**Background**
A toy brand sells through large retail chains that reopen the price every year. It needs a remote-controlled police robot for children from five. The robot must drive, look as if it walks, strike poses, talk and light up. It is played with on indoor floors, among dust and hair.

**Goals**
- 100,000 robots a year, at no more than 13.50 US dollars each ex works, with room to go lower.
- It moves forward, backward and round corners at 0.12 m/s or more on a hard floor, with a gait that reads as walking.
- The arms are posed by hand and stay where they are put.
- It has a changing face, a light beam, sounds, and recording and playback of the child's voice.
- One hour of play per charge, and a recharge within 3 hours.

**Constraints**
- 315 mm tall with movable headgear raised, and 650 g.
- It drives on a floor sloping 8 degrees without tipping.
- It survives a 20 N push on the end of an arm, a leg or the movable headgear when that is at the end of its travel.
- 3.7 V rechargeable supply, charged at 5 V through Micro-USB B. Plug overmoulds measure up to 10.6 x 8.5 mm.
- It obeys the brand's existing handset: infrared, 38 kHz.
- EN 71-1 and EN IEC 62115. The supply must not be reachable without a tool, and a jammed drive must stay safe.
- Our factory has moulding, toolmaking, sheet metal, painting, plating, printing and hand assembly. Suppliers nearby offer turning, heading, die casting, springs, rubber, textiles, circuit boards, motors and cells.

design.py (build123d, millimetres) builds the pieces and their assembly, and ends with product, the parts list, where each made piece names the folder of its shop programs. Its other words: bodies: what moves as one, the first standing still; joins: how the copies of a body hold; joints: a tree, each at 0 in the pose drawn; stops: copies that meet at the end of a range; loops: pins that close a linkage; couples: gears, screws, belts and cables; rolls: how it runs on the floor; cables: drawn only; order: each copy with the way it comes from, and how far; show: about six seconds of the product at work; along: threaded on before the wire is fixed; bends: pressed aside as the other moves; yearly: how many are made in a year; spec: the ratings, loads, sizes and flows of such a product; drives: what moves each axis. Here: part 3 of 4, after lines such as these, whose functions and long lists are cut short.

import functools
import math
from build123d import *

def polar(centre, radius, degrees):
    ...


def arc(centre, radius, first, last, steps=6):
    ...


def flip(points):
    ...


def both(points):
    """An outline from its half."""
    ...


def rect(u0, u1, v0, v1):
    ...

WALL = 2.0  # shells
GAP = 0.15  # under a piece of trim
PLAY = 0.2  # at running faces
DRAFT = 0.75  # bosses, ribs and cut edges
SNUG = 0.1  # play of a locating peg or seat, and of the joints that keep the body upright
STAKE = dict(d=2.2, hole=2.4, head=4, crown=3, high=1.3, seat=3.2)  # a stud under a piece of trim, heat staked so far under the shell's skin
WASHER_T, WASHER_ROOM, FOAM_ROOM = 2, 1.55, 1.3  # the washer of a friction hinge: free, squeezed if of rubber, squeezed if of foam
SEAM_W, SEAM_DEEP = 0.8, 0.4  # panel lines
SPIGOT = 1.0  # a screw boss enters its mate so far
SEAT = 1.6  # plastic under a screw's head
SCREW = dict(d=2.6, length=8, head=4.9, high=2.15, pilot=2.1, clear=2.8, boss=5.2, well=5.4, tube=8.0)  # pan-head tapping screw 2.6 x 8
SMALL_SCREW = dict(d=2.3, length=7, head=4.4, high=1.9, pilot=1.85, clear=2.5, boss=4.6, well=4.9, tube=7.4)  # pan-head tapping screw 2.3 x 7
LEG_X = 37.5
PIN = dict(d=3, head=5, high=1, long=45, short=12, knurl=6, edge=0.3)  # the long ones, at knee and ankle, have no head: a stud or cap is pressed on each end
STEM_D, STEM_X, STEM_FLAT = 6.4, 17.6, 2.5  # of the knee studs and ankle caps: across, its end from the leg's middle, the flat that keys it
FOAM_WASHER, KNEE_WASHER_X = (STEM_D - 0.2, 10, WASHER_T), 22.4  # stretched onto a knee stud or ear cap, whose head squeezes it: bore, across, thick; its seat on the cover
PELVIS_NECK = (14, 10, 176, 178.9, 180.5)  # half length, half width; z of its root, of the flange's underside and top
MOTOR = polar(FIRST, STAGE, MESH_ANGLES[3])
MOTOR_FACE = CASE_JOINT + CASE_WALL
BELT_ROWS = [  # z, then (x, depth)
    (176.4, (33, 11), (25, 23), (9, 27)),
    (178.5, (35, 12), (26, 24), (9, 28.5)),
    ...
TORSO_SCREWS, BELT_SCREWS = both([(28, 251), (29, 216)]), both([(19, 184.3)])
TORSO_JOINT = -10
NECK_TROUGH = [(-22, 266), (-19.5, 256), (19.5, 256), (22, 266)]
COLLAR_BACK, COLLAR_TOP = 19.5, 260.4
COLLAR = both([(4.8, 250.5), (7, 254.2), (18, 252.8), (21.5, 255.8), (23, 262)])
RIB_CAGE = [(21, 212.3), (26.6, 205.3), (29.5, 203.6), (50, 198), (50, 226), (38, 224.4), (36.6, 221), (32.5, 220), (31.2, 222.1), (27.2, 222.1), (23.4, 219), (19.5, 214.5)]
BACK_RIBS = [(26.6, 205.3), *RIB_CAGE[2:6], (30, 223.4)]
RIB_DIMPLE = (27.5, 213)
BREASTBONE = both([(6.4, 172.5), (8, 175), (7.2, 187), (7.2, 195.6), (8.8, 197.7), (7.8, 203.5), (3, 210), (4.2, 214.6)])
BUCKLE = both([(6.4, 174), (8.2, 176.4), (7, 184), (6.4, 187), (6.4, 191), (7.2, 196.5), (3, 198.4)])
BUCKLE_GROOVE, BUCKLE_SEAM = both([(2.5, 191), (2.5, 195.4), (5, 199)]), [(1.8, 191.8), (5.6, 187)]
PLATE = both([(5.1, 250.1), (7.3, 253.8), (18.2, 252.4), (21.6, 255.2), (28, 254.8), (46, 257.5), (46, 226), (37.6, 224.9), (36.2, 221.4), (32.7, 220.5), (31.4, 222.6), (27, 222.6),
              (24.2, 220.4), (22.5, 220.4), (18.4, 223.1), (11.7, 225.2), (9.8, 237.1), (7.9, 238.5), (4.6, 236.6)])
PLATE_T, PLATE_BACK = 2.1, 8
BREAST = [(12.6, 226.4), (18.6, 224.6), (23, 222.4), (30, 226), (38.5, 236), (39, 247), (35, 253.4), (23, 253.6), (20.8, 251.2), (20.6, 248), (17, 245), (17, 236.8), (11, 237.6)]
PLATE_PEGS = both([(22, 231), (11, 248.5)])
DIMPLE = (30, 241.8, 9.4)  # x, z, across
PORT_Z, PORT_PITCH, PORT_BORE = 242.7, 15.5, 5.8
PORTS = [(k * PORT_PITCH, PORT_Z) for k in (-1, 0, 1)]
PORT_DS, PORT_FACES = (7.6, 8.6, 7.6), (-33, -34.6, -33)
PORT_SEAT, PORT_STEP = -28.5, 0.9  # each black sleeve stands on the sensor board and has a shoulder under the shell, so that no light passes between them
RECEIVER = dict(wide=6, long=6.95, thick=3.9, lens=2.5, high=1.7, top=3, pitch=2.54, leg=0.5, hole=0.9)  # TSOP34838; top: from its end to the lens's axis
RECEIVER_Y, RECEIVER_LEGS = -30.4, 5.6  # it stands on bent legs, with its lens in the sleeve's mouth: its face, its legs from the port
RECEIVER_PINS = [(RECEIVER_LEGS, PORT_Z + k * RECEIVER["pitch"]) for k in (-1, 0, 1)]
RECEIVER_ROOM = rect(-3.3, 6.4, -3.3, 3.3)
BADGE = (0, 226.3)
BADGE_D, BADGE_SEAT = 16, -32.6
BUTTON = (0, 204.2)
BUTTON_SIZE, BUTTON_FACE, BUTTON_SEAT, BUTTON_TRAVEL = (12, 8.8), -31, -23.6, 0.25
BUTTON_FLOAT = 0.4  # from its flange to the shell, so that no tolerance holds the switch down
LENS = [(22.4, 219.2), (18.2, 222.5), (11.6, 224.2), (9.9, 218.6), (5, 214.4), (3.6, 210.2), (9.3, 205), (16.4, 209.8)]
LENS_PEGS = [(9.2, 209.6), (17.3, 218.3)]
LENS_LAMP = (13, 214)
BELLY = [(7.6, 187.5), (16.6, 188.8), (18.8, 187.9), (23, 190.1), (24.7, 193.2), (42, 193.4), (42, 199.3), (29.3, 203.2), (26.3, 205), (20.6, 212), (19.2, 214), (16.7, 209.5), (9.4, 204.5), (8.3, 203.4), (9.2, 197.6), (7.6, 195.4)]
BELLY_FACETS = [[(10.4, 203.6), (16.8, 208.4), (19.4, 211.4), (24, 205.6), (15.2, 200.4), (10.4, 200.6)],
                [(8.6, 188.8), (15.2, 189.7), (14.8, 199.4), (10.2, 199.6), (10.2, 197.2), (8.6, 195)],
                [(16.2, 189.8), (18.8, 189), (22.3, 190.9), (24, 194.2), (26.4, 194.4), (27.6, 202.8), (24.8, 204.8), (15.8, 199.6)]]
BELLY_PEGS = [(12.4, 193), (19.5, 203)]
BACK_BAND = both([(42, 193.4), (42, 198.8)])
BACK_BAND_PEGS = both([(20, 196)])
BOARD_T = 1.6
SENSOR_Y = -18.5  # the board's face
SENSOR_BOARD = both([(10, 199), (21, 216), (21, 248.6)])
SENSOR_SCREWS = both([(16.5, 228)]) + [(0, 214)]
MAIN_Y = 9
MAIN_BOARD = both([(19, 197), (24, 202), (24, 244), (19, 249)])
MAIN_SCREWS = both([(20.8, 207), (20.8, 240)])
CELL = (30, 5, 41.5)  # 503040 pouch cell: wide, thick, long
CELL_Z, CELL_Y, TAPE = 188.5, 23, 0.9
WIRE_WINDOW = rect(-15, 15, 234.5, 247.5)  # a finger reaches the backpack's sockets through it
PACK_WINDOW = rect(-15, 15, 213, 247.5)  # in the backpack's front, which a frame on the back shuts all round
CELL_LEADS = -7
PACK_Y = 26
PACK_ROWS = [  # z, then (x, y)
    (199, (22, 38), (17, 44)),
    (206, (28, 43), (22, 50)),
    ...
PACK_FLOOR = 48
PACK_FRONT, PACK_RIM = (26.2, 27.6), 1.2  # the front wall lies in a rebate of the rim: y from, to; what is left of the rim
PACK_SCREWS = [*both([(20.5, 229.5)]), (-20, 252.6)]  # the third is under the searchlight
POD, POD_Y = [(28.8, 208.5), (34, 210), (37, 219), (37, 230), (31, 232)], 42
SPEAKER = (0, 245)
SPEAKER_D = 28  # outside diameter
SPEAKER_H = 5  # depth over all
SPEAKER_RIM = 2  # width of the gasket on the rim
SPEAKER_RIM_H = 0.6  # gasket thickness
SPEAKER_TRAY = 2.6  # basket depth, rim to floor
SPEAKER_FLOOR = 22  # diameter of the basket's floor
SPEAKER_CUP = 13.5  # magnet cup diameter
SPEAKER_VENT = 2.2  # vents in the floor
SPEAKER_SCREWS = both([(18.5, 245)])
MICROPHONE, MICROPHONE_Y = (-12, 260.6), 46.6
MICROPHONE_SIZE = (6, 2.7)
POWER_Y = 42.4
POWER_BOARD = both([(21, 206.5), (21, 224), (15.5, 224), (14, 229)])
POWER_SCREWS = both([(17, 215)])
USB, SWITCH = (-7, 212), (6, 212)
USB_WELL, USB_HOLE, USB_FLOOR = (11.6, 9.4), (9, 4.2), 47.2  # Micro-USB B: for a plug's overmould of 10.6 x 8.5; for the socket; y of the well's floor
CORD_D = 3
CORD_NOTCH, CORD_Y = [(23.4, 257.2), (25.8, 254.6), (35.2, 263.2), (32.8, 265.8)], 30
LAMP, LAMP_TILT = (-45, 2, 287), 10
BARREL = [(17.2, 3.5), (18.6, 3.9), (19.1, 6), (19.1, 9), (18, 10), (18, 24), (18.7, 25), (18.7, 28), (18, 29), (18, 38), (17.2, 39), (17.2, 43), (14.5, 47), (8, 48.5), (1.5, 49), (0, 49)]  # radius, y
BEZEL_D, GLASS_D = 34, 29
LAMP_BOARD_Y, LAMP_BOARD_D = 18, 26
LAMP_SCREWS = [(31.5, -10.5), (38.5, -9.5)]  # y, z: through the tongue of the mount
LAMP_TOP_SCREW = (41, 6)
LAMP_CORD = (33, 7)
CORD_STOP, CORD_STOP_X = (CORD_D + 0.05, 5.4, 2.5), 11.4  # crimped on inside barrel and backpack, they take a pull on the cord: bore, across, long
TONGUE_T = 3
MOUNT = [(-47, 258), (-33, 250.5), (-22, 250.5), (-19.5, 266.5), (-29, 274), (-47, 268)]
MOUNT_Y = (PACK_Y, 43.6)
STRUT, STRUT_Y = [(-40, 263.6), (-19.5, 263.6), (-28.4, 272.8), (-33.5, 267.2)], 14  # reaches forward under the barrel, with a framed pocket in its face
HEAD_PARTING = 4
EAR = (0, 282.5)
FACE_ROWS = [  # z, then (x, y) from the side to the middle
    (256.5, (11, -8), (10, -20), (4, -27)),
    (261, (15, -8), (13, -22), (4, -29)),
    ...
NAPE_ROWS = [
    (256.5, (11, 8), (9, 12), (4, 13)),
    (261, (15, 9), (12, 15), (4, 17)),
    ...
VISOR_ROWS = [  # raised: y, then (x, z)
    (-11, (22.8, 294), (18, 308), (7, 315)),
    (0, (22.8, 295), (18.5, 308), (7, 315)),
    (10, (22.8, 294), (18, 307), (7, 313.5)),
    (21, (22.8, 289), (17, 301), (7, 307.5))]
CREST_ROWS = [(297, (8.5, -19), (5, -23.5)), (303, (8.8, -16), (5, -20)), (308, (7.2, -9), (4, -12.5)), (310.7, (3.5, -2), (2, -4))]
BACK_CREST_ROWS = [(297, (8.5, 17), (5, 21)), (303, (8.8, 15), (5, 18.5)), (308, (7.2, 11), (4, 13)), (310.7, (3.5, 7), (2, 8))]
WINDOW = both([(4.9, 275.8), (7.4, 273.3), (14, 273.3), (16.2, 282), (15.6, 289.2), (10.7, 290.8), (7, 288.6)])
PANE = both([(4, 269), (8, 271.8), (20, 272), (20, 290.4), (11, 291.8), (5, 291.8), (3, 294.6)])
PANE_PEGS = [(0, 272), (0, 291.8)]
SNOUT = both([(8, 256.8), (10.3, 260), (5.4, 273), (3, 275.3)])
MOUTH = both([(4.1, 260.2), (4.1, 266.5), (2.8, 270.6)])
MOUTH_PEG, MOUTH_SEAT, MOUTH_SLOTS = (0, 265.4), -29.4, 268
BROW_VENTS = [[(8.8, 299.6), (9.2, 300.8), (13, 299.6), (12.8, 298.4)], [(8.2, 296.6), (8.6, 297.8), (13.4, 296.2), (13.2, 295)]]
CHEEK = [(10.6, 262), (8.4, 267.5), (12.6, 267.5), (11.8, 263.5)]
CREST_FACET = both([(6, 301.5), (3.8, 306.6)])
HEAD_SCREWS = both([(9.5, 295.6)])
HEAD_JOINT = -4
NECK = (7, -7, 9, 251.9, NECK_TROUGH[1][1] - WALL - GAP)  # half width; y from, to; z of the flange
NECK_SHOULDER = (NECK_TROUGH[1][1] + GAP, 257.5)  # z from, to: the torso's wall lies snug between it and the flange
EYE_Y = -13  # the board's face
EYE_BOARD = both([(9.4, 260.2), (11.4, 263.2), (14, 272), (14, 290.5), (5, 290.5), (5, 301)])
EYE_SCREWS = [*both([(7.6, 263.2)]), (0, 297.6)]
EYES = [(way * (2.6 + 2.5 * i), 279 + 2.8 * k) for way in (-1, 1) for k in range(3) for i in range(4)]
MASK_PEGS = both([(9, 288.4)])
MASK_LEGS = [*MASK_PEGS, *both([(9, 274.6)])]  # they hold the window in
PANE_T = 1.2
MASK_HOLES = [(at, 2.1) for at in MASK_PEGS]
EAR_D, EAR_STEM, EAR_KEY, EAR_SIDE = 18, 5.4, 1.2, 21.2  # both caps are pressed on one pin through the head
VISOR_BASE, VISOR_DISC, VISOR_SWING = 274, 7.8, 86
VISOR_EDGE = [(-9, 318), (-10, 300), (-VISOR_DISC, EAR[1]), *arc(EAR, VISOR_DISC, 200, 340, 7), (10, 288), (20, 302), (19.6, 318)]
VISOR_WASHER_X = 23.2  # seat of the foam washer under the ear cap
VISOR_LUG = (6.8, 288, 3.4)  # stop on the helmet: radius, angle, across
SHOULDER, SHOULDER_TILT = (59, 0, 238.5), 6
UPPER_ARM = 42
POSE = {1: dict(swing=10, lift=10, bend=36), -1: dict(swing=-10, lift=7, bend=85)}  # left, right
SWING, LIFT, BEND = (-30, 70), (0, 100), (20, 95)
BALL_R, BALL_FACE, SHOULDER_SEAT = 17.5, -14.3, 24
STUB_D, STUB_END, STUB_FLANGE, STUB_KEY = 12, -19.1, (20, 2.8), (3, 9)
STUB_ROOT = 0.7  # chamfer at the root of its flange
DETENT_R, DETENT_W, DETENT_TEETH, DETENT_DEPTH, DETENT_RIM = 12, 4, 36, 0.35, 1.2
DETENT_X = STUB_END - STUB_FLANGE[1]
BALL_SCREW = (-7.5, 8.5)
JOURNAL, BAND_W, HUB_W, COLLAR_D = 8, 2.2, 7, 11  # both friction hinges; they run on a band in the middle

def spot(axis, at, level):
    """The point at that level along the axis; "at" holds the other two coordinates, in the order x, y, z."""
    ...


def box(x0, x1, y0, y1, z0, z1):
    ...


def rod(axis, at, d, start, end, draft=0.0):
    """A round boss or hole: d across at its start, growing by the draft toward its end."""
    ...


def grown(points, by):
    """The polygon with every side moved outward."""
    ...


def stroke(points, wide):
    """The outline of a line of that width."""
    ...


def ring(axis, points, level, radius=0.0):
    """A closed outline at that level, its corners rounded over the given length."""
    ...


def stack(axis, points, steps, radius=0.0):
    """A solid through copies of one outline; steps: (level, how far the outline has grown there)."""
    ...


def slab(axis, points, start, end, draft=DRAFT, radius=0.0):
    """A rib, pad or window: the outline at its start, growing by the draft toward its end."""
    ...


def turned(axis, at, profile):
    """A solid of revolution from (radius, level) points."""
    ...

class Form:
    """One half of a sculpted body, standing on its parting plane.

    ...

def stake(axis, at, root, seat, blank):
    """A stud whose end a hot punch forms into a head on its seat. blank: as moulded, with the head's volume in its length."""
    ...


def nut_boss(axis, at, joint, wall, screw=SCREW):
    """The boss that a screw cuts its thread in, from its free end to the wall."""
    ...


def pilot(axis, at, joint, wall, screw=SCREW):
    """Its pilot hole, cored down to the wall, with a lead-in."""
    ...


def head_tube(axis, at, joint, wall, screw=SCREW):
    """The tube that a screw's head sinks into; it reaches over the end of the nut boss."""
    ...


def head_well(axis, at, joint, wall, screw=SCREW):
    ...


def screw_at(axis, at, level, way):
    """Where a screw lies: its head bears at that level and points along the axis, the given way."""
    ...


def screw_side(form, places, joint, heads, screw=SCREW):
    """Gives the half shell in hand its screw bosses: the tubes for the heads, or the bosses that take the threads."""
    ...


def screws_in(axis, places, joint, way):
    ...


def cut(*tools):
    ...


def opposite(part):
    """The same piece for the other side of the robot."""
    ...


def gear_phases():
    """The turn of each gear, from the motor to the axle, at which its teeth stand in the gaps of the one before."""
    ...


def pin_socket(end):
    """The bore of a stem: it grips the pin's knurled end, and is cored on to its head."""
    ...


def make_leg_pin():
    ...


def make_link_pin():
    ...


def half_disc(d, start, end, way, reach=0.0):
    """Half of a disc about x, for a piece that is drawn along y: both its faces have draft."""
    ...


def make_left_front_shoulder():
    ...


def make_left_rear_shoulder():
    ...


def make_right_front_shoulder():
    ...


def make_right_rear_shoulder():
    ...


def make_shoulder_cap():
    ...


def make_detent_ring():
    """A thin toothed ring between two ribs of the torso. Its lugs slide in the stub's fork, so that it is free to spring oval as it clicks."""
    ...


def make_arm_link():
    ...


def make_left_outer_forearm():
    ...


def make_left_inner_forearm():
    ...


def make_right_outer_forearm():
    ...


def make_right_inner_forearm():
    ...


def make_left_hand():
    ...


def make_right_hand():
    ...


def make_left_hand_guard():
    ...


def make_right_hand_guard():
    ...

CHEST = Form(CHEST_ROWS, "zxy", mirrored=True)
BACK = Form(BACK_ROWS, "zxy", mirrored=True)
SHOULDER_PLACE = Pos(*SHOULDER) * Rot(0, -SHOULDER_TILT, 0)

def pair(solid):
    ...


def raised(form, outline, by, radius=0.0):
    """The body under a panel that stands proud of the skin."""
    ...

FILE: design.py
def torso_half(form, *reliefs):
    """Gives the half in hand its skin with the belt, and the seats of head, pelvis and arms."""
    way = form.side
    belt = Form([(z, *((x, way * y) for x, y in corners)) for z, *corners in BELT_ROWS], "zxy", crease=4, ruled=True, mirrored=True, wall=2.2)
    seats = [BELLY, flip(BELLY)] if way < 0 else []
    add([form.solid(), belt.solid() - [slab("y", grown(side, 0.25), 1, -40, DRAFT) for side in seats], *reliefs])
    if way < 0:
        cut(slab("y", NECK_TROUGH, 1, -40, DRAFT))
    else:  # a collar stands behind the neck
        cut(slab("y", NECK_TROUGH, -1, COLLAR_BACK, -DRAFT), slab("y", rect(-19.5, 19.5, COLLAR_TOP, 266), COLLAR_BACK - 1, 40, DRAFT))
    kept = [grown(side, WALL) for side in seats] or [rect(-CELL[0] / 2 - 2, CELL[0] / 2 + 2, CELL_Z - 2.5, 195)]
    belt_room = belt.solid(-belt.wall, (2.3, 2.4), 1.0) - [slab("y", outline, -way * 2, way * 40, DRAFT) for outline in kept]
    cut((form.room() + belt_room) - slab("y", grown(NECK_TROUGH, WALL), -way * 2, way * 40, DRAFT))
    cut(slab("y", rect(-NECK[0] - 0.15, NECK[0] + 0.15, 252, 258), NECK[1 if way < 0 else 2] + way * 0.1, -way, DRAFT))
    cut(slab("y", rect(-PELVIS_NECK[1] - 0.1, PELVIS_NECK[1] + 0.1, 175, 180), way * (PELVIS_NECK[0] + 0.1), -way, DRAFT))
    key_w, key_r = STUB_KEY
    reach = SWING[1] if way < 0 else -SWING[0]
    key = lambda r, angle, off: (way * (r * math.sin(math.radians(angle)) + off * math.cos(math.radians(angle))), off * math.sin(math.radians(angle)) - r * math.cos(math.radians(angle)))
    sector = [(-way, 0), (-way, -key_r - 0.6), *(key(key_r + 0.6, reach * k / 4, 0) for k in range(1, 4)), key(key_r + 0.4, reach, key_w / 2 + 0.02), key(0, reach, key_w / 2 + 0.02)]
    seat = half_disc(SHOULDER_SEAT, STUB_END + PLAY, BALL_FACE - PLAY, way)
    tip, x = DETENT_R - DETENT_DEPTH - 0.06, DETENT_X - 0.3  # the ribs press the ring 0.1 in, even in its notches
    tooth = Solid.make_loft([ring("y", rect(x - DETENT_W - 0.6, x + lean, -w, w), way * y) for y, w, lean in ((tip, 0.12, 0), (tip + 0.6, 0.7, 0), (30, 0.95, 0.25))], ruled=True)
    keeper = slab("y", rect(DETENT_X - DETENT_W - 1.8, DETENT_X - DETENT_W - 0.5, -4, 4), 0, way * 30, 0.55)
    cut(*pair(SHOULDER_PLACE * half_disc(2 * DETENT_R + 1.4, DETENT_X - DETENT_W - 0.5, DETENT_X + 0.45, way, 1)))
    add([*pair(SHOULDER_PLACE * seat), *form.within(*pair(SHOULDER_PLACE * tooth), *pair(SHOULDER_PLACE * keeper))])
    cut(*pair(SHOULDER_PLACE * (rod("x", (0, 0), STUB_D + PLAY, BALL_FACE, STUB_END - 0.5) + slab("x", sector, BALL_FACE, STUB_END - 0.5, 0))))
    cut(*pair(SHOULDER_PLACE * half_disc(STUB_FLANGE[0] + 0.8, DETENT_X - 0.2, STUB_END + PLAY + 0.05, way, 1)), *pair(SHOULDER_PLACE * rod("x", (0, 0), STUB_D, STUB_END + STUB_ROOT + 0.4, STUB_END, 45)))
    screw_side(form, TORSO_SCREWS, TORSO_JOINT, heads=way > 0)
    screw_side(belt, BELT_SCREWS, TORSO_JOINT, heads=way > 0)


def board_posts(form, places, level):
    add(form.within(*(nut_boss("y", at, level, form.top(at), SMALL_SCREW) for at in places)))
    cut(*(pilot("y", at, level, form.top(at) + form.side, SMALL_SCREW) for at in places))


def oval(grow, start, end, draft):
    """The power button's outline."""
    (x, z), (wide, high) = BUTTON, BUTTON_SIZE
    return slab("y", rect(x - wide / 2 - grow, x + wide / 2 + grow, z - high / 2 - grow, z + high / 2 + grow), start, end, draft, 4 + grow)


def receiver_chamber(steps):
    """The box behind the middle port; steps: (y, how far it stands off the receiver's room there)."""
    return Pos(0, 0, PORT_Z) * stack("y", RECEIVER_ROOM, steps, 0.6)

def make_front_torso():
    dimple = lambda side: rod("y", (side * RIB_DIMPLE[0], RIB_DIMPLE[1]), 6, 0, -40, DRAFT)
    shoulder = PORT_DS[0] + 2 * PORT_STEP
    with BuildPart() as half:
        torso_half(CHEST, raised(CHEST, COLLAR, 2.3), raised(CHEST, BREASTBONE, 1.7), *pair(raised(CHEST, RIB_CAGE, 1.7) - dimple(1)),
                   stack("y", BUCKLE, [(-26.6, 0.4), (-29.4, 0), (-30, -0.8)]), slab("y", grown(BUCKLE[4:-4], 0.4), -26.6, -23.8),
                   turned("y", BADGE, [(0, -29), (9.8, -29), (9.5, -33.2), (8.8, -33.8), (0, -33.8)]))
        add([*CHEST.within(slab("y", rect(-9, 9, BUTTON[1] - 2.2, BUTTON[1] + 2.2), BUTTON_SEAT - BUTTON_FLOAT, -32)), slab("y", rect(-8.7, 8.7, 176.5, 178), -PELVIS_NECK[0] - 0.1, -26.8, 0.55)])
        cut(slab("y", both([(4.2, 180), (4.2, 191.5), (4.8, 196)]), -27.8, -20))  # cores the buckle
        cut(slab("y", BUCKLE_GROOVE, -29.2, -31, 10), *pair(slab("y", stroke(BUCKLE_SEAM, SEAM_W), SEAM_DEEP - 30, -31, 5)))
        board_posts(CHEST, SENSOR_SCREWS, SENSOR_Y)
        add(CHEST.within(*(rod("y", at, shoulder + 0.6, PORT_SEAT, -36, DRAFT) for at in PORTS[::2]), receiver_chamber([(PORT_SEAT, 2.1), (-36, 2.2)])))
        cut(*(rod("y", at, shoulder + 0.8, PORT_SEAT, -22, DRAFT) for at in PORTS[::2]), receiver_chamber([(PORT_SEAT, 2.2), (-22, 2.3)]))
        cut(*(rod("y", at, PORT_DS[0] + SNUG, PORT_SEAT, -38, 0.55) for at in PORTS[::2]), receiver_chamber([(PORT_SEAT, 1.1), (-38, 1.2)]))
        CHEST.stake_seats([BADGE, *PLATE_PEGS, *both(LENS_PEGS), *both(BELLY_PEGS)])
        cut(rod("y", BADGE, BADGE_D + 0.2, BADGE_SEAT, -36, DRAFT), oval(PLAY, -20, -36, DRAFT), *(rod("y", at, 5, -19, -36, DRAFT) for at in both([LENS_LAMP])))
    return half.part


def make_rear_torso():
    wide, _, long = CELL
    with BuildPart() as half:
        torso_half(BACK, *pair(raised(BACK, BACK_RIBS, 1.7)))
        board_posts(BACK, MAIN_SCREWS, MAIN_Y + BOARD_T)
        pocket = rect(-wide / 2 - 0.5, wide / 2 + 0.5, CELL_Z - 0.5, CELL_Z + long + 2)
        leads = slab("y", rect(CELL_LEADS - 4, CELL_LEADS + 4, CELL_Z + long, CELL_Z + long + 5), CELL_Y - 6, 30, -DRAFT)
        add(BACK.within(slab("y", grown(pocket, 1.2), CELL_Y - 5, 30) - slab("y", pocket, CELL_Y - 5, CELL_Y + TAPE, -0.55) - leads))
        add(BACK.within(*(rod("y", at, SCREW["boss"], 16, 30, DRAFT) for at in PACK_SCREWS)))
        add([*(rod("y", at, 6, BACK.top(at) - 1.2, PACK_FRONT[0], -DRAFT) for at in PACK_SCREWS), slab("y", grown(PACK_WINDOW, 1.8), BACK.top(PACK_WINDOW[2]) - 1, PACK_FRONT[0], -DRAFT, 4)])
        cut(*(pilot("y", at, PACK_FRONT[0], 15, SCREW) for at in PACK_SCREWS))
        BACK.stake_seats(BACK_BAND_PEGS)
        cut(slab("y", WIRE_WINDOW, 20, 30, DRAFT, 3))
    return half.part


def make_chest_plate(blank=False):
    x, z, across = DIMPLE
    with BuildPart() as plate:
        add([CHEST.solid(PLATE_T) & slab("y", PLATE, -PLATE_BACK, -50, -DRAFT), *pair(CHEST.solid(PLATE_T + 1) & slab("y", BREAST, -PLATE_BACK - 4, -50, -1.5, 3))])
        add([turned("y", at, [(0, -28), (d / 2 + 1.8, -28), (d / 2 + 1.4, face - 0.7), (d / 2 + 0.7, face - 1.2), (0, face - 1.2)]) for at, d, face in zip(PORTS, PORT_DS, PORT_FACES)])
        cut(CHEST.solid(2 * GAP, None, 1.0), *pair(SHOULDER_PLACE * rod("x", (0, 0), SHOULDER_SEAT + 0.6, -10, STUB_END - 2)))
        cut(*pair(rod("y", (x, z), across - 1.6, -10, -40, 3) - CHEST.solid(1.2)), *(rod("y", at, d + 0.15, -26, -40, DRAFT) for at, d in zip(PORTS, PORT_DS)))
        add(CHEST.stakes(PLATE_PEGS, blank))
    return plate.part


def make_port_sleeve():
    r, bore, face = PORT_DS[0] / 2, PORT_BORE / 2, PORT_FACES[0]
    with BuildPart() as sleeve:
        add(turned("y", (0, 0), [(bore - 0.1, face), (r - 0.3, face), (r - 0.05, face + 0.3), (r, PORT_SEAT), (r + PORT_STEP - 0.1, PORT_SEAT), (r + PORT_STEP, SENSOR_Y),
                                 (r - 0.3, SENSOR_Y), (r - 0.45, PORT_SEAT + 1.2), (bore - 0.2, PORT_SEAT + 0.8)]))
    return sleeve.part


def make_receiver_sleeve():
    """Its mouth is flared, for a view of 45 degrees to every side."""
    r, throat, face, front = PORT_DS[1] / 2, RECEIVER["lens"] + SNUG, PORT_FACES[1], RECEIVER_Y - SNUG
    with BuildPart() as sleeve:
        add([receiver_chamber([(front - 1, 0.95), (PORT_SEAT, 1)]), receiver_chamber([(PORT_SEAT, 1.7), (SENSOR_Y, 1.8)]), rod("y", PORTS[1], 2 * r - 0.2, front - 0.5, face, -0.55)])
        cut(receiver_chamber([(front, 0), (PORT_SEAT + 1, 0.05), (PORT_SEAT + 2, 0.5), (SENSOR_Y, 0.6)]), turned("y", PORTS[1], [(0, front), (throat, front), (throat + 0.1, front - 1), (r - 0.8, face), (0, face)]))
    return sleeve.part


def make_badge(blank=False):
    r = BADGE_D / 2
    with BuildPart() as badge:
        with BuildSketch():
            with BuildLine():
                Polyline((r, -1.2), (r, 0), (r - 1.4, 0), (r - 2.4, -0.8), (2.4, -1.3), (2.3, 0), (0, 0), (0, -3))
                TangentArc((0, -3), (r, -1.2), tangent=(1, 0))
            make_face()
        revolve(axis=Axis.Y)
        add(stake("y", (0, 0), 0, CHEST.top(BADGE) + STAKE["seat"] - BADGE_SEAT, blank))
    return badge.part


def make_power_button():
    x, z = BUTTON
    with BuildPart() as button:
        add([oval(0, BUTTON_SEAT + 1, BUTTON_FACE + 0.8, -DRAFT), stack("y", rect(-5.9, 5.9, z - 4.3, z + 4.3), [(BUTTON_FACE + 0.8, -0.05), (BUTTON_FACE, -1)], 3.9), box(-8.3, 8.3, BUTTON_SEAT, BUTTON_SEAT + 1, z - 2, z + 2)])
        cut(oval(-1.3, BUTTON_SEAT + 1, BUTTON_FACE + 1.6, -DRAFT))
        add(rod("y", BUTTON, 2.6, SENSOR_Y - 5, BUTTON_FACE + 1, DRAFT))  # presses the switch
    return button.part


@functools.cache
def make_blue_lens(blank=False):
    with BuildPart() as lens:
        add([CHEST.patch(LENS, GAP, 2.4, 10, 0.8), CHEST.patch(grown(LENS, -1), 1, 3.1, 10, 1)])
        add(CHEST.stakes(LENS_PEGS, blank))
    return lens.part


def make_red_lens(blank=False):
    return opposite(make_blue_lens(blank))


@functools.cache
def make_left_belly_panel(blank=False):
    with BuildPart() as panel:
        add([CHEST.patch(BELLY, 2 * GAP, 1.4, 0.05), *(CHEST.patch(facet, 0.8, 2, 10) for facet in BELLY_FACETS)])
        add(CHEST.stakes(BELLY_PEGS, blank))
    return panel.part


def make_right_belly_panel(blank=False):
    return opposite(make_left_belly_panel(blank))


def make_back_panel(blank=False):
    with BuildPart() as panel:
        add(BACK.patch(BACK_BAND, GAP, 1.3, 0.05))
        add(BACK.stakes(BACK_BAND_PEGS, blank))
    return panel.part


# ================================================================ backpack and searchlight
PACK = Form(PACK_ROWS, "zxy", (PACK_Y, PACK_Y), crease=1.5, ruled=True, mirrored=True)
LAMP_PLACE = Pos(*LAMP) * Rot(-LAMP_TILT, 0, 0)
TONGUE_HOLES = [tuple((LAMP_PLACE * Pos(0, *at)).position)[1:] for at in LAMP_SCREWS]


def mount_room(start, play=0.0):
    return slab("y", grown(MOUNT, -1.7 - play), start, MOUNT_Y[1] - 2, -DRAFT) - LAMP_PLACE * rod("y", (0, 0), 2 * (BARREL[6][0] + 1.85 + play), 0, 60)


def pack_rebate(play=0.0):
    return PACK.solid(-PACK_RIM - play, (PACK_RIM + play,) * 2, 6.0) & box(-60, 60, PACK_FRONT[0] if play else PACK_Y - 1, PACK_FRONT[1], 190, 280)


def centred(at, size):
    return rect(at[0] - size[0] / 2, at[0] + size[0] / 2, at[1] - size[1] / 2, at[1] + size[1] / 2)


def pack_slides():
    return [("-X", [rod("x", at, SCREW["clear"], LAMP[0] + TONGUE_T / 2 + 0.3, -70) for at in TONGUE_HOLES])]


def make_backpack():
    (first, last), saddle = MOUNT_Y, 2 * BARREL[6][0] + 0.3
    (y0, z0), (y1, z1) = TONGUE_HOLES
    tongue = [(first, 263), (first, z0 + 3.8), (y0, z0 + 3.7), (y1 + 3.5, z1 + 3), (y1 + 4, 260)]
    with BuildPart() as pack:
        add(slab("y", MOUNT, first, last, -DRAFT))
        cut(LAMP_PLACE * rod("y", (0, 0), saddle, 0, 60))
        add([PACK.solid(), slab("x", tongue, LAMP[0] - 2, LAMP[0] + 2, 0) & slab("y", rect(LAMP[0] - TONGUE_T / 2, LAMP[0] + TONGUE_T / 2, 250, 290), first - 1, last + 1, -0.55)])
        add(pair(slab("y", POD, PACK_Y, POD_Y, -DRAFT, 1)))
        cut(*pair(slab("y", grown(POD, -1.5), PACK_Y + 2, POD_Y + 1, DRAFT, 1) - PACK.solid()))
        cut(PACK.solid(-WALL, (WALL, WALL), 6.0), pack_rebate(), mount_room(first - 1))
        add(PACK.within(rod("y", SPEAKER, SPEAKER_D + 2.8, PACK_FLOOR - 2.6, 52), rod("y", MICROPHONE, MICROPHONE_SIZE[0] + 2.4, MICROPHONE_Y - 2.4, 52), slab("y", grown(centred(USB, USB_WELL), 1.2), USB_FLOOR - 1.2, 52, DRAFT, 3)))
        cut(rod("y", SPEAKER, SPEAKER_D + 0.2, PACK_FLOOR - 4, PACK_FLOOR - 1), rod("y", SPEAKER, SPEAKER_D - 4, PACK_FLOOR - 4, PACK_FLOOR), rod("y", MICROPHONE, MICROPHONE_SIZE[0] + SNUG, MICROPHONE_Y - 4, MICROPHONE_Y), rod("y", MICROPHONE, 2, 44, 52))
        cut(*(rod("y", polar(SPEAKER, r, 360 * k / count), 2.4, 46, 52) for r, count in ((0, 1), (4.8, 6), (9.6, 12)) for k in range(count)))
        board_posts(PACK, SPEAKER_SCREWS, PACK_FLOOR - 1 - SPEAKER_H)
        board_posts(PACK, POWER_SCREWS, POWER_Y)
        add(PACK.within(*(rod("y", at, SCREW["tube"], PACK_FRONT[1], 56, DRAFT) for at in PACK_SCREWS)))
        cut(*(rod("y", at, SCREW["clear"], 20, 30) + rod("y", at, SCREW["well"], PACK_FRONT[1] + SEAT, 56, DRAFT) for at in PACK_SCREWS))
        cut(slab("y", centred(USB, USB_WELL), USB_FLOOR, 52, DRAFT, 1.2), slab("y", centred(USB, USB_HOLE), 45, 52, DRAFT, 0.6), slab("y", centred(SWITCH, (6, 3.2)), 45, 52, DRAFT, 0.6))  # the last for the switch's lever
        cut(slab("y", CORD_NOTCH, CORD_Y + CORD_D - 0.4, PACK_Y - 1, DRAFT), *pack_slides()[0][1])
    return pack.part


def make_backpack_front():
    """Shuts the backpack and the notch for its cord; the backpack's screws clamp it against the back."""
    first, last = PACK_FRONT
    plate = pack_rebate(SNUG) + (mount_room(first, SNUG) & box(-60, 0, first, last, 190, 280))
    with BuildPart() as front:
        add([plate, slab("y", grown(CORD_NOTCH, -PLAY), first, CORD_Y - CORD_STOP[1] / 2 + 0.5, -DRAFT) & PACK.solid()])
        add([slab("y", STRUT, PACK_Y - SNUG, STRUT_Y, -DRAFT, 0.8), slab("y", STRUT, PACK_Y - SNUG, last, 0, 0.8) & Pos(0, PACK_Y - SNUG - first, 0) * plate])
        cut(slab("y", grown(STRUT, -1.5), STRUT_Y + 1.6, STRUT_Y - 1, 3, 0.6), slab("y", grown(STRUT, -1.8), STRUT_Y + 3.2, last + 1, DRAFT, 0.6))
        cut(slab("y", PACK_WINDOW, PACK_Y, last + 1, DRAFT, 3), *(rod("y", at, SCREW["clear"], PACK_Y, last + 1) for at in PACK_SCREWS))
    return front.part


def make_speaker_clamp():
    face, (across, long) = PACK_FLOOR - 1 - SPEAKER_H, MICROPHONE_SIZE
    inward = (Vector(SPEAKER) - Vector(MICROPHONE)).normalized()
    finger, root = (tuple(Vector(MICROPHONE) + inward * reach)[:2] for reach in (across / 2 - 0.2, across))
    with BuildPart() as clamp:
        with BuildSketch(Plane.XZ.offset(-face)):
            SlotCenterPoint(root, finger, 3)
            with Locations(SPEAKER):
                SlotCenterToCenter(2 * SPEAKER_SCREWS[0][0], 6)
                Circle(SPEAKER_D / 2 + 1.2)
                Circle(SPEAKER_D / 2 - 3, mode=Mode.SUBTRACT)
            with Locations(*SPEAKER_SCREWS):
                Circle(SMALL_SCREW["clear"] / 2, mode=Mode.SUBTRACT)
        extrude(amount=SEAT, taper=1)
        add(rod("y", SPEAKER, SPEAKER_D - 0.2, face, PACK_FLOOR - 2.1, -1) - rod("y", SPEAKER, SPEAKER_D - 3, face, PACK_FLOOR, 1))  # presses the speaker's rim
        add(rod("y", finger, 2.2, face, MICROPHONE_Y - long, -DRAFT))  # and the microphone's
    return clamp.part


@functools.cache
def barrel_half(heads):
    """Drawn on the +x side; the outer half takes the screws' heads."""
    lip = BEZEL_D / 2 + 0.1
    bore = [(0, 3), (lip, 3), (lip, 4.9), (lip + 0.8, 5), (lip + 0.8, 6.7), (16.3, 6.9), (16.3, 38), (15.4, 42.3), (13.4, 45.4), (8, 46.8), (1.5, 47.3), (0, 47.3)]
    limit = turned("y", (0, 0), [(0, 7), (17, 7), (17, 38), (16.2, 42.6), (14, 46.2), (2, 48), (0, 48)])
    face = TONGUE_T / 2
    wall = lambda at: math.sqrt(17.6 ** 2 - at[1] ** 2)
    with BuildPart() as half:
        add(turned("y", (0, 0), [(0, BARREL[0][1]), *BARREL]))
        add([slab("x", [(17, 16), (21, 20.4), (30, 20.4), (31, 23.4), (37, 23.4), (38, 16)], 0, 4.5, -6), *(rod("y", (0, 0), 38, 8, 26) & slab("x", rect(10.4, 23.6, way * 10.5, way * 14), 0, 20, -DRAFT) for way in (1, -1))])  # sight and straps
        if heads:
            add(stack("x", rect(12, 34, -5.5, 5.5), [(16.4, 0.5), (19.4, 0), (20, -1)], 1.5))
        cut(turned("y", (0, 0), bore), box(-30, 0, -5, 60, -30, 30), slab("x", rect(LAMP_SCREWS[0][0] - 7, LAMP_SCREWS[1][0] + 6, -25, -12), -1, face + 0.1, 0))
        add((slab("x", rect(LAMP_BOARD_Y - 1.2, LAMP_BOARD_Y + BOARD_T + 1.2, -5, 5), 10, 20) & limit) - rod("y", (0, 0), LAMP_BOARD_D - 3, 10, 30) - rod("y", (0, 0), LAMP_BOARD_D + 0.2, LAMP_BOARD_Y - 0.1, LAMP_BOARD_Y + BOARD_T + 0.1))  # holds the board's edge
        add([rod("x", at, SCREW["tube"] if heads else SCREW["boss"], face, 20, DRAFT) & limit for at in LAMP_SCREWS])
        cut(*(rod("x", at, SCREW["clear"], 0, 5) + rod("x", at, SCREW["well"], face + 1.2, 22, DRAFT) if heads else pilot("x", at, face, wall(at)) for at in LAMP_SCREWS))
        add((head_tube if heads else nut_boss)("x", LAMP_TOP_SCREW, 0, 15, SMALL_SCREW) & limit)
        cut((head_well if heads else pilot)("x", LAMP_TOP_SCREW, 0, 15, SMALL_SCREW))
        if not heads:
            cut(rod("x", LAMP_CORD, CORD_D + 0.2, 10, 22))
    return half.part


def make_inner_barrel():
    return barrel_half(False)


def make_outer_barrel():
    return opposite(barrel_half(True))


def make_bezel():
    r = BEZEL_D / 2
    with BuildPart() as bezel:
        add(turned("y", (0, 0), [(GLASS_D / 2, 0), (r - 0.9, 0), (r - 0.1, 0.9), (r, 5.1), (r + 0.7, 5.1), (r + 0.7, 6.6), (GLASS_D / 2 + 1.1, 6.6), (GLASS_D / 2 + 1, 1.3), (GLASS_D / 2 - 0.2, 1.3)]))
    return bezel.part


def make_lamp_lens():
    with BuildPart() as lens:
        add(rod("y", (0, 0), GLASS_D + 1.8, 1.3, 3.3))
        for angle in (-30, 60):  # prisms that spread the beam
            cut(*(Rot(0, angle, 0) * slab("x", [(1.2, z - 0.8), (1.65, z), (1.2, z + 0.8)], -16, 16, 0) & rod("y", (0, 0), GLASS_D - 1, 0, 3) for z in (2.4 * k for k in range(-5, 6))))
    return lens.part


def make_reflector():
    r, neck = GLASS_D / 2, LAMP_BOARD_Y
    with BuildPart() as reflector:
        with BuildSketch():
            with BuildLine():
                Polyline((r - 0.6, 3.3), (r + 0.9, 3.3), (r + 0.9, 4.5), (r + 0.4, 4.5))
                ThreePointArc((r + 0.4, 4.5), (10.8, 12), (4.6, neck))
                Polyline((4.6, neck), (3.1, neck), (3.1, neck - 0.7))
                ThreePointArc((3.1, neck - 0.7), (9.8, 11.2), (r - 0.6, 3.3))
            make_face()
        revolve(axis=Axis.Y)
    return reflector.part


# ================================================================ head
FACE, NAPE, CREST, BACK_CREST = (Form(rows, "zxy", (HEAD_PARTING, HEAD_PARTING), mirrored=True, wall=1.8) for rows in (FACE_ROWS, NAPE_ROWS, CREST_ROWS, BACK_CREST_ROWS))


def helmet_half(form, crest, *reliefs):
    """Gives the half in hand its skin, the crest and the neck."""
    wide, front, back, low, high = NECK
    end = front if form.side < 0 else back
    add([form.solid(), crest.solid(), *reliefs, slab("y", rect(-wide, wide, low + 0.5, 258), HEAD_PARTING, end, -DRAFT),
         *(slab("y", rect(-wide - 2, wide + 2, *levels), HEAD_PARTING, end + form.side * 2, -0.55) for levels in ((low, high), NECK_SHOULDER))])
    cut(form.room(), crest.solid(-2.4, (1.0, 2.0), 1.0), slab("y", rect(1.8 - wide, wide - 1.8, 250, 260), HEAD_PARTING - form.side, end - form.side * 1.8, -DRAFT))
    screw_side(form, HEAD_SCREWS, HEAD_JOINT, heads=form.side > 0, screw=SMALL_SCREW)


def ear_slides():
    key = rect(EAR[0] - (EAR_KEY + SNUG) / 2, EAR[0] + (EAR_KEY + SNUG) / 2, EAR[1], EAR[1] + STEM_D / 2 + SNUG)
    return [rod("x", EAR, EAR_STEM + SNUG, way * 16, way * 40) + slab("x", key, way * 16, way * 40, 0) for way in (1, -1)]


def make_front_helmet():
    radius, angle, across = VISOR_LUG
    y, z = polar(EAR, radius, angle)
    with BuildPart() as half:
        helmet_half(FACE, CREST, raised(FACE, grown(WINDOW, 1.8), 0.7, 1.5), raised(FACE, SNOUT, 1.9, 1))
        cut(slab("y", WINDOW, -12, -34, 2, 1), slab("y", grown(MOUTH, 0.15), MOUTH_SEAT, -34, 2))
        cut(*(slab("y", side, -10, -34, DRAFT) - FACE.solid(-0.6) for outline in (*BROW_VENTS, CHEEK) for side in (outline, flip(outline))))
        cut(slab("y", CREST_FACET, 0, -34, DRAFT, 1) - CREST.solid(-0.5, (0.0, 0.0)))
        add([*pair(slab("y", rect(19.5, EAR_SIDE - 0.05, EAR[1] - 4.5, EAR[1] + 4.5), HEAD_PARTING, -5, -DRAFT)), *pair(rod("x", (y, z), across, 19.5, EAR_SIDE + 1.2))])
        board_posts(FACE, EYE_SCREWS, EYE_Y)
        add([rod("y", at, 2, FACE.top(at) + 1.2, FACE.top(at) + 4.4) for at in PANE_PEGS])
        FACE.stake_seats([MOUTH_PEG])
        cut(*ear_slides())
    return half.part


def make_rear_helmet():
    with BuildPart() as half:
        helmet_half(NAPE, BACK_CREST)
    return half.part


def make_eye_window():
    with BuildPart() as pane:
        add((FACE.solid(-FACE.wall - GAP) & slab("y", PANE, -13.4, -40, -DRAFT, 1)) - FACE.solid(-FACE.wall - GAP - PANE_T))
        cut(*(rod("y", at, 2 + SNUG, -15, -30) for at in PANE_PEGS))
    return pane.part


def make_eye_mask():
    with BuildPart() as mask:
        add(slab("y", rect(-12.8, 12.8, 273.2, 290), EYE_Y, EYE_Y - 2.6, 0, 1.5))
        add([rod("y", at, 2.4, EYE_Y - 2, -30, -DRAFT) & FACE.solid(-FACE.wall - GAP - PANE_T - 0.05) for at in MASK_LEGS])
        cut(slab("y", rect(-11.6, 11.6, 274.6, 286.6), EYE_Y, EYE_Y - 1.4, 0), *(rod("y", at, 1.5, EYE_Y, EYE_Y - 3) for at in EYES))
        add([rod("y", at, 2, EYE_Y, EYE_Y + 2.2) for at in MASK_PEGS])
    return mask.part


def make_mouth_vent(blank=False):
    z = MOUTH_SLOTS
    with BuildPart() as vent:
        add(stack("y", MOUTH, [(MOUTH_SEAT, 0), (MOUTH_SEAT - 1.2, -0.05), (MOUTH_SEAT - 2, -0.7)]))
        cut(*(slab("y", rect(-w, w, z + up - 0.5, z + up + 0.5), MOUTH_SEAT - 1.3, MOUTH_SEAT - 3, 5) for w, up in ((2, 0.4), (2.5, -1.8))), slab("y", rect(-3, 3, z - 6.6, z - 3.8), MOUTH_SEAT - 1.2, MOUTH_SEAT - 3, 5))
        add(stake("y", MOUTH_PEG, MOUTH_SEAT, FACE.top(MOUTH_PEG) + STAKE["seat"], blank))
    return vent.part


def visor_slides():
    """The holes for the ear caps, and the flat seats of the washers."""
    bore, seat = (STEM_D + PLAY) / 2, FOAM_WASHER[1] / 2 + 0.3
    return [turned("x", EAR, [(0, way * 20), (bore, way * 20), (bore, way * VISOR_WASHER_X), (seat, way * VISOR_WASHER_X), (seat, way * 40), (0, way * 40)]) for way in (1, -1)]


def make_visor():
    form = Form(VISOR_ROWS, "yxz", (VISOR_BASE, VISOR_BASE), mirrored=True, shut=(False, False), wall=1.5)
    radius, angle, across = VISOR_LUG
    clear = math.degrees(math.asin((across / 2 + 0.02) / radius))
    first, last = angle - VISOR_SWING - clear, angle + clear
    with BuildPart() as visor:
        add(form.solid())
        add(form.solid(0.3, (0.2, 0.2)) & slab("x", [(-12, 320), (-7.4, 320), (-6, 275), (-12, 275)], -30, 30, 0))  # rim
        add([rod("x", EAR, FOAM_WASHER[1] + 0.4, way * 22.4, way * VISOR_WASHER_X) for way in (1, -1)])
        cut(form.room())
        add(slab("x", VISOR_EDGE, -30, 30, 0), mode=Mode.INTERSECT)
        cut(slab("x", [*arc(EAR, radius - across / 2 - 0.3, first, last), *arc(EAR, 11, last, first)], -30, 30, 0), *visor_slides())  # the helmet's lug stops it at both ends
    return visor.part


@functools.cache
def make_ear_cap():
    r, stem, journal, under = EAR_D / 2, EAR_STEM / 2, STEM_D / 2, VISOR_WASHER_X + FOAM_ROOM
    with BuildPart() as cap:
        add(turned("x", (0, 0), [(0, STEM_X), (stem - 0.3, STEM_X), (stem - 0.03, STEM_X + 0.4), (stem, EAR_SIDE), (journal - 0.03, EAR_SIDE), (journal, under), (r - 1.4, under), (r - 1.2, under - 0.6), (r, under - 0.6),
                                 (r - 0.1, under + 1), (r - 1.2, under + 1.5), (r - 2.6, under + 1.5), (r - 3, under + 2), (4, under + 2), (3.4, under + 1.5), (0, under + 1.7)]))
        add(slab("x", rect(-EAR_KEY / 2, EAR_KEY / 2, stem - 0.5, journal - 0.15), EAR_SIDE, STEM_X + 0.6, 0))
        cut(*pin_socket(under))
    return cap.part


# ================================================================ boards and bought parts
def bare_board(outline, holes):
    """Its parts face +z. A point (x, z) of the robot is (x, y) here."""
    with BuildPart() as board:
        with BuildSketch():
            Polygon(*outline, align=None)
            for at, d in holes:
                with Locations(at):
                    Circle(d / 2, mode=Mode.SUBTRACT)
        extrude(amount=BOARD_T)
    return board.part


def screw_holes(places):
    return [(at, SMALL_SCREW["clear"]) for at in places]


def make_main_board():
    return bare_board(MAIN_BOARD, screw_holes(MAIN_SCREWS))


def make_sensor_board():
    return bare_board(SENSOR_BOARD, screw_holes(SENSOR_SCREWS) + [(at, RECEIVER["hole"]) for at in RECEIVER_PINS])


def make_eye_board():
    return bare_board(EYE_BOARD, screw_holes(EYE_SCREWS) + MASK_HOLES)


def make_power_board():
    return bare_board(POWER_BOARD, screw_holes(POWER_SCREWS))


def make_lamp_board():
    with BuildPart() as board:
        Cylinder(LAMP_BOARD_D / 2, BOARD_T, align=(Align.CENTER, Align.CENTER, Align.MIN))
    return board.part


def make_cell():
    wide, thick, long = CELL
    with BuildPart() as cell:
        add(box(-wide / 2, wide / 2, CELL_Y - thick, CELL_Y, CELL_Z, CELL_Z + long - 4.5))
        fillet(cell.edges().filter_by(Axis.Z), 1.5)
        add(box(0.75 - wide / 2, wide / 2 - 0.75, CELL_Y - thick + 0.7, CELL_Y - 0.7, CELL_Z + long - 4.5, CELL_Z + long))  # protection board
    return cell.part


def make_foam_tape():
    with BuildPart() as tape:
        add(box(-10, 10, CELL_Y, CELL_Y + TAPE, CELL_Z + 6, CELL_Z + 31))
    return tape.part


def make_speaker_basket():
    a, b, g = SPEAKER_D / 2 - SPEAKER_RIM - 0.8, SPEAKER_FLOOR / 2, -SPEAKER_RIM_H
    with BuildPart() as basket:
        with BuildSketch(Plane.XZ):  # 0.5 mm sheet, pressed to a tray with a flat rim
            with BuildLine():
                Polyline((0, -SPEAKER_TRAY), (b, -SPEAKER_TRAY), (a, g), (SPEAKER_D / 2, g), (SPEAKER_D / 2, g - 0.5), (a + 0.5, g - 0.5), (b + 0.4, -SPEAKER_TRAY - 0.5), (0, -SPEAKER_TRAY - 0.5), close=True)
            make_face()
        revolve(axis=Axis.Z)
        with PolarLocations((SPEAKER_CUP + SPEAKER_FLOOR) / 4, 6):
            Cylinder(SPEAKER_VENT / 2, 100, mode=Mode.SUBTRACT)
        with Locations((0, 0, -SPEAKER_H)):
            Cylinder(SPEAKER_CUP / 2, SPEAKER_H - SPEAKER_TRAY, align=(Align.CENTER, Align.CENTER, Align.MIN))  # the magnet in its cup
        fillet(basket.edges().group_by(Axis.Z)[0], 0.5)
    return basket.part


def make_speaker_cone():
    a, g, c = SPEAKER_D / 2 - SPEAKER_RIM, -SPEAKER_RIM_H, SPEAKER_CUP * 0.36
    roll, low = 0.07 * SPEAKER_D, -SPEAKER_TRAY + 0.6
    with BuildPart() as cone:
        with BuildSketch(Plane.XZ):  # rim, roll, cone and dome: one curve drawn twice, 0.25 mm apart
            with BuildLine():
                for up in (0, 0.25):
                    Line((a - 0.02, g + up), (a - 0.8, g + up))
                    ThreePointArc((a - 0.8, g + up), (a - 0.8 - roll / 2, g + up + 0.1 * roll), (a - 0.8 - roll, g + up))
                    Line((a - 0.8 - roll, g + up), (c, low + up))
                    ThreePointArc((c, low + up), (c / 2, low + up + 0.19 * c), (0, low + up + 0.25 * c))
                Line((a - 0.02, g), (a - 0.02, g + 0.25))
                Line((0, low + 0.25 * c), (0, low + 0.25 * c + 0.25))
            make_face()
        revolve(axis=Axis.Z)
    return cone.part

def make_speaker_gasket():
    with BuildPart() as gasket:
        Cylinder(SPEAKER_D / 2, SPEAKER_RIM_H, align=(Align.CENTER, Align.CENTER, Align.MAX))
        Cylinder(SPEAKER_D / 2 - SPEAKER_RIM, SPEAKER_RIM_H, align=(Align.CENTER, Align.CENTER, Align.MAX), mode=Mode.SUBTRACT)
    return gasket.part


def make_speaker_terminals():
    wide = (SPEAKER_FLOOR - SPEAKER_CUP) / 2 - 0.6
    with BuildPart() as terminals:
        with Locations((0, -(SPEAKER_FLOOR + SPEAKER_CUP) / 4, -SPEAKER_TRAY - 0.5)):
            Box(SPEAKER_CUP * 0.38, wide, 0.6, align=(Align.CENTER, Align.CENTER, Align.MAX))
        with Locations((-SPEAKER_CUP * 0.1, -(SPEAKER_FLOOR + SPEAKER_CUP) / 4, -SPEAKER_TRAY - 1.1), (SPEAKER_CUP * 0.1, -(SPEAKER_FLOOR + SPEAKER_CUP) / 4, -SPEAKER_TRAY - 1.1)):
            Cylinder(min(wide, SPEAKER_CUP * 0.2) * 0.4, 0.2, align=(Align.CENTER, Align.CENTER, Align.MAX))  # solder
    return terminals.part


def flat_washer(bore, across, thick):
    with BuildPart() as washer:
        Cylinder(across / 2, thick)
        Hole(bore / 2)
    return washer.part


def make_friction_washer():
    return flat_washer(JOURNAL + PLAY, COLLAR_D, WASHER_T)


def make_visor_washer():
    return flat_washer(*FOAM_WASHER)


def make_knee_washer():
    return flat_washer(*FOAM_WASHER)


def make_cord_stop():
    return flat_washer(*CORD_STOP)


def make_microphone():
    with BuildPart() as microphone:
        add(rod("y", (0, 0), MICROPHONE_SIZE[0], 0, -MICROPHONE_SIZE[1]))
        chamfer(microphone.edges().filter_by(GeomType.CIRCLE), 0.2)
    return microphone.part


def make_infrared_receiver():
    """Its face lies in y = 0, about the lens; the legs leave it along x and are bent back through the board."""
    wide, long, thick, lens, high, top, pitch, leg, _ = RECEIVER.values()
    end, middle = SENSOR_Y + BOARD_T + 1 - RECEIVER_Y, thick - 1.1
    with BuildPart() as receiver:
        add(box(-top, long - top, 0, thick, -wide / 2, wide / 2))
        with BuildSketch():
            with BuildLine():
                Polyline((lens, 0), (0, 0), (0, -high))
                TangentArc((0, -high), (lens, 0), tangent=(1, 0))
            make_face()
        revolve(axis=Axis.Y)
        add([slab("z", stroke([(0, middle), (RECEIVER_LEGS - 0.5, middle), (RECEIVER_LEGS, middle + 0.5), (RECEIVER_LEGS, end)], leg), k * pitch - leg / 2, k * pitch + leg / 2, 0) for k in (-1, 0, 1)])
    return receiver.part


def make_tact_switch():
    with BuildPart() as switch:
        add([box(-3, 3, 0, -3.5, -3, 3), *(box(-4.2, 4.2, 0, -0.3, z - 0.35, z + 0.35) for z in (-2.25, 2.25))])
        cut(rod("y", (0, 0), 3.7, BUTTON_TRAVEL - 2.7, -4))
    return switch.part


def make_switch_plunger():
    with BuildPart() as plunger:
        add(rod("y", (0, 0), 3.5, -2.7, -5))
    return plunger.part


def tapping_screw(size):
    r, head, high, length = size["d"] / 2, size["head"] / 2, size["high"], size["length"]
    with BuildPart() as screw:
        add(turned("z", (0, 0), [(0, -length), (0.25, -length), (r, 0.8 * size["d"] - length), (r, 0), (head, 0), (head, 0.55 * high), (0.67 * head, high), (0, high)]))
        cut(box(-r, r, -0.3, 0.3, 0.4 * high, high), box(-0.3, 0.3, -r, r, 0.4 * high, high))
    return screw.part


def make_mount_screw():
    return tapping_screw({**SCREW, "length": 10})


def make_gear_case_screw():
    return tapping_screw({**SMALL_SCREW, "length": 8})


def make_screw():
    return tapping_screw(SCREW)


def make_small_screw():
    return tapping_screw(SMALL_SCREW)


# ================================================================ where the pieces lie
SIDES = {1: "left", -1: "right"}
LEGS = {side: Pos(side * LEG_X, 0, 0) for side in SIDES}
BALLS = {side: Pos(side * SHOULDER[0], *SHOULDER[1:]) * Rot(0, -side * SHOULDER_TILT, 0) * Rot(-POSE[side]["swing"], 0, 0) for side in SIDES}
UPPER_ARMS = {side: BALLS[side] * Rot(0, -side * POSE[side]["lift"], 0) for side in SIDES}
FOREARMS = {side: UPPER_ARMS[side] * Pos(0, 0, -UPPER_ARM) * Rot(-POSE[side]["bend"], 0, 0) for side in SIDES}
FACING = {1: Rot(0, 0, 0), -1: Rot(0, 0, 180)}
MOTOR_PLACE = Location(Plane((MOTOR_FACE, *MOTOR), x_dir=(0, 1, 0), z_dir=(-1, 0, 0)))
SPEAKER_PLACE = Location(Plane(spot("y", SPEAKER, PACK_FLOOR - 1), x_dir=(-1, 0, 0), z_dir=(0, 1, 0)))
CORD_ENTRY, CORD_INSIDE = Vector(32.8, CORD_Y, 263.6), Vector(20, CORD_Y + 2, 251.8)  # its straight run through the backpack's wall
CORD_STOPS = [LAMP_PLACE * screw_at("x", LAMP_CORD, CORD_STOP_X, 1), Location(Plane((CORD_ENTRY + CORD_INSIDE) / 2, z_dir=CORD_INSIDE - CORD_ENTRY))]
PHASES = gear_phases()
PIVOT_JOINT, WASHER_MIDDLE = SPIGOT - HUB_W / 2, (HUB_W + WASHER_ROOM) / 2


def in_legs(*places):
    return [leg * place for leg in LEGS.values() for place in places]


def on_both_ends(at, x):
    return in_legs(*(Pos(way * x, *at) * FACING[way] for way in SIDES))


def board_at(y, way=-1):
    """A board whose component side lies at y and looks the given way."""
    return Location(Plane((0, y - way * BOARD_T, 0), x_dir=(-way, 0, 0), z_dir=(0, way, 0)))


if __name__ == "__main__":
    screw, small_screw, leg_pin, link_pin = make_screw(), make_small_screw(), make_leg_pin(), make_link_pin()
    assembly = Compound(children=[
        Location() * make_front_torso(),  # Front torso-1
        Location() * make_rear_torso(),  # Rear torso-1
        Location() * make_chest_plate(),  # Chest plate-1
        *[Pos(x, 0, z) * make_port_sleeve() for x, z in PORTS[::2]],  # Port sleeve
        Location() * make_receiver_sleeve(),  # Receiver sleeve-1
        Pos(spot("y", PORTS[1], RECEIVER_Y)) * make_infrared_receiver(),  # Infrared receiver-1
        Pos(spot("y", BADGE, BADGE_SEAT)) * make_badge(),  # Badge-1
        Location() * make_power_button(),  # Power button-1
        Location() * make_blue_lens(),  # Blue lens-1
        Location() * make_red_lens(),  # Red lens-1
        Location() * make_left_belly_panel(),  # Left belly panel-1
        Location() * make_right_belly_panel(),  # Right belly panel-1
        Location() * make_back_panel(),  # Back panel-1
        board_at(SENSOR_Y) * make_sensor_board(),  # Sensor board-1
        Pos(spot("y", BUTTON, SENSOR_Y)) * make_tact_switch(),  # Tact switch-1
        Pos(spot("y", BUTTON, SENSOR_Y)) * make_switch_plunger(),  # Switch plunger-1
        board_at(MAIN_Y) * make_main_board(),  # Main board-1
        Location() * make_cell(),  # Cell-1
        Location() * make_foam_tape(),  # Foam tape-1
        *[screw_at("y", at, SENSOR_Y + BOARD_T, 1) * small_screw for at in SENSOR_SCREWS],  # Sensor board screw
        *[screw_at("y", at, MAIN_Y, -1) * small_screw for at in MAIN_SCREWS],  # Main board screw
        *[place * screw for place in screws_in("y", TORSO_SCREWS + BELT_SCREWS, TORSO_JOINT, 1)],  # Torso screw

        Location() * make_backpack(),  # Backpack-1
        Location() * make_backpack_front(),  # Backpack front-1
        SPEAKER_PLACE * make_speaker_basket(),  # Speaker basket-1
        SPEAKER_PLACE * make_speaker_cone(),  # Speaker cone-1
        SPEAKER_PLACE * make_speaker_gasket(),  # Speaker gasket-1
        SPEAKER_PLACE * make_speaker_terminals(),  # Speaker terminals-1
        Location() * make_speaker_clamp(),  # Speaker clamp-1
        Pos(spot("y", MICROPHONE, MICROPHONE_Y)) * make_microphone(),  # Microphone-1
        board_at(POWER_Y, 1) * make_power_board(),  # Power board-1
        *[place * small_screw for place in screws_in("y", SPEAKER_SCREWS, PACK_FLOOR - 1 - SPEAKER_H, -1)],  # Speaker screw
        *[screw_at("y", at, POWER_Y - BOARD_T, -1) * small_screw for at in POWER_SCREWS],  # Power board screw
        *[place * make_mount_screw() for place in screws_in("y", PACK_SCREWS, PACK_FRONT[1], 1)],  # Backpack screw
        LAMP_PLACE * make_inner_barrel(),  # Inner barrel-1
        LAMP_PLACE * make_outer_barrel(),  # Outer barrel-1
        LAMP_PLACE * make_bezel(),  # Bezel-1
        LAMP_PLACE * make_lamp_lens(),  # Lamp lens-1
        LAMP_PLACE * make_reflector(),  # Reflector-1
        LAMP_PLACE * board_at(LAMP_BOARD_Y) * make_lamp_board(),  # Lamp board-1
        *[place * make_cord_stop() for place in CORD_STOPS],  # Cord stop
        LAMP_PLACE * screw_at("x", LAMP_TOP_SCREW, -SEAT, -1) * small_screw,  # Barrel screw-1
        *[LAMP_PLACE * screw_at("x", at, -TONGUE_T / 2 - 1.2, -1) * make_mount_screw() for at in LAMP_SCREWS],  # Mount screw

        Location() * make_front_helmet(),  # Front helmet-1
        Location() * make_rear_helmet(),  # Rear helmet-1
        Location() * make_eye_window(),  # Eye window-1
        Location() * make_eye_mask(),  # Eye mask-1
        board_at(EYE_Y) * make_eye_board(),  # Eye board-1
        Location() * make_mouth_vent(),  # Mouth vent-1
        Location() * make_visor(),  # Visor-1
        *[Pos(0, *EAR) * FACING[side] * make_ear_cap() for side in SIDES],  # Ear cap
        screw_at("x", EAR, -PIN["long"] / 2, 1) * leg_pin,  # Visor pin-1
        *[screw_at("x", EAR, side * (VISOR_WASHER_X + FOAM_ROOM / 2), side) * make_visor_washer() for side in SIDES],  # Visor washer
        *[screw_at("y", at, EYE_Y + BOARD_T, 1) * small_screw for at in EYE_SCREWS],  # Eye board screw
        *[place * small_screw for place in screws_in("y", HEAD_SCREWS, HEAD_JOINT, 1)],  # Helmet screw

        BALLS[1] * make_left_front_shoulder(),  # Left front shoulder-1
        BALLS[1] * make_left_rear_shoulder(),  # Left rear shoulder-1
        BALLS[-1] * make_right_front_shoulder(),  # Right front shoulder-1
        BALLS[-1] * make_right_rear_shoulder(),  # Right rear shoulder-1
        *[BALLS[side] * FACING[side] * make_shoulder_cap() for side in SIDES],  # Shoulder cap
        *[BALLS[side] * Pos(side * (DETENT_X - DETENT_W / 2 - 0.1), 0, 0) * make_detent_ring() for side in SIDES],  # Detent ring
        *[UPPER_ARMS[side] * make_arm_link() for side in SIDES],  # Arm link
        *[place * make_friction_washer() for side in SIDES for place in (BALLS[side] * screw_at("y", (0, 0), WASHER_MIDDLE, 1), FOREARMS[side] * screw_at("x", (0, 0), -side * WASHER_MIDDLE, 1))],  # Friction washer
        FOREARMS[1] * make_left_outer_forearm(),  # Left outer forearm-1
        FOREARMS[1] * make_left_inner_forearm(),  # Left inner forearm-1
        FOREARMS[-1] * make_right_outer_forearm(),  # Right outer forearm-1
        FOREARMS[-1] * make_right_inner_forearm(),  # Right inner forearm-1
        FOREARMS[1] * make_left_hand(),  # Left hand-1
        FOREARMS[-1] * make_right_hand(),  # Right hand-1
        FOREARMS[1] * make_left_hand_guard(),  # Left hand guard-1
        FOREARMS[-1] * make_right_hand_guard(),  # Right hand guard-1
        *[BALLS[side] * screw_at("y", (0, 0), PIVOT_JOINT + SEAT, 1) * screw for side in SIDES],  # Shoulder screw
        *[BALLS[side] * screw_at("y", (side * BALL_SCREW[0], BALL_SCREW[1]), SEAT, 1) * small_screw for side in SIDES],  # Ball screw
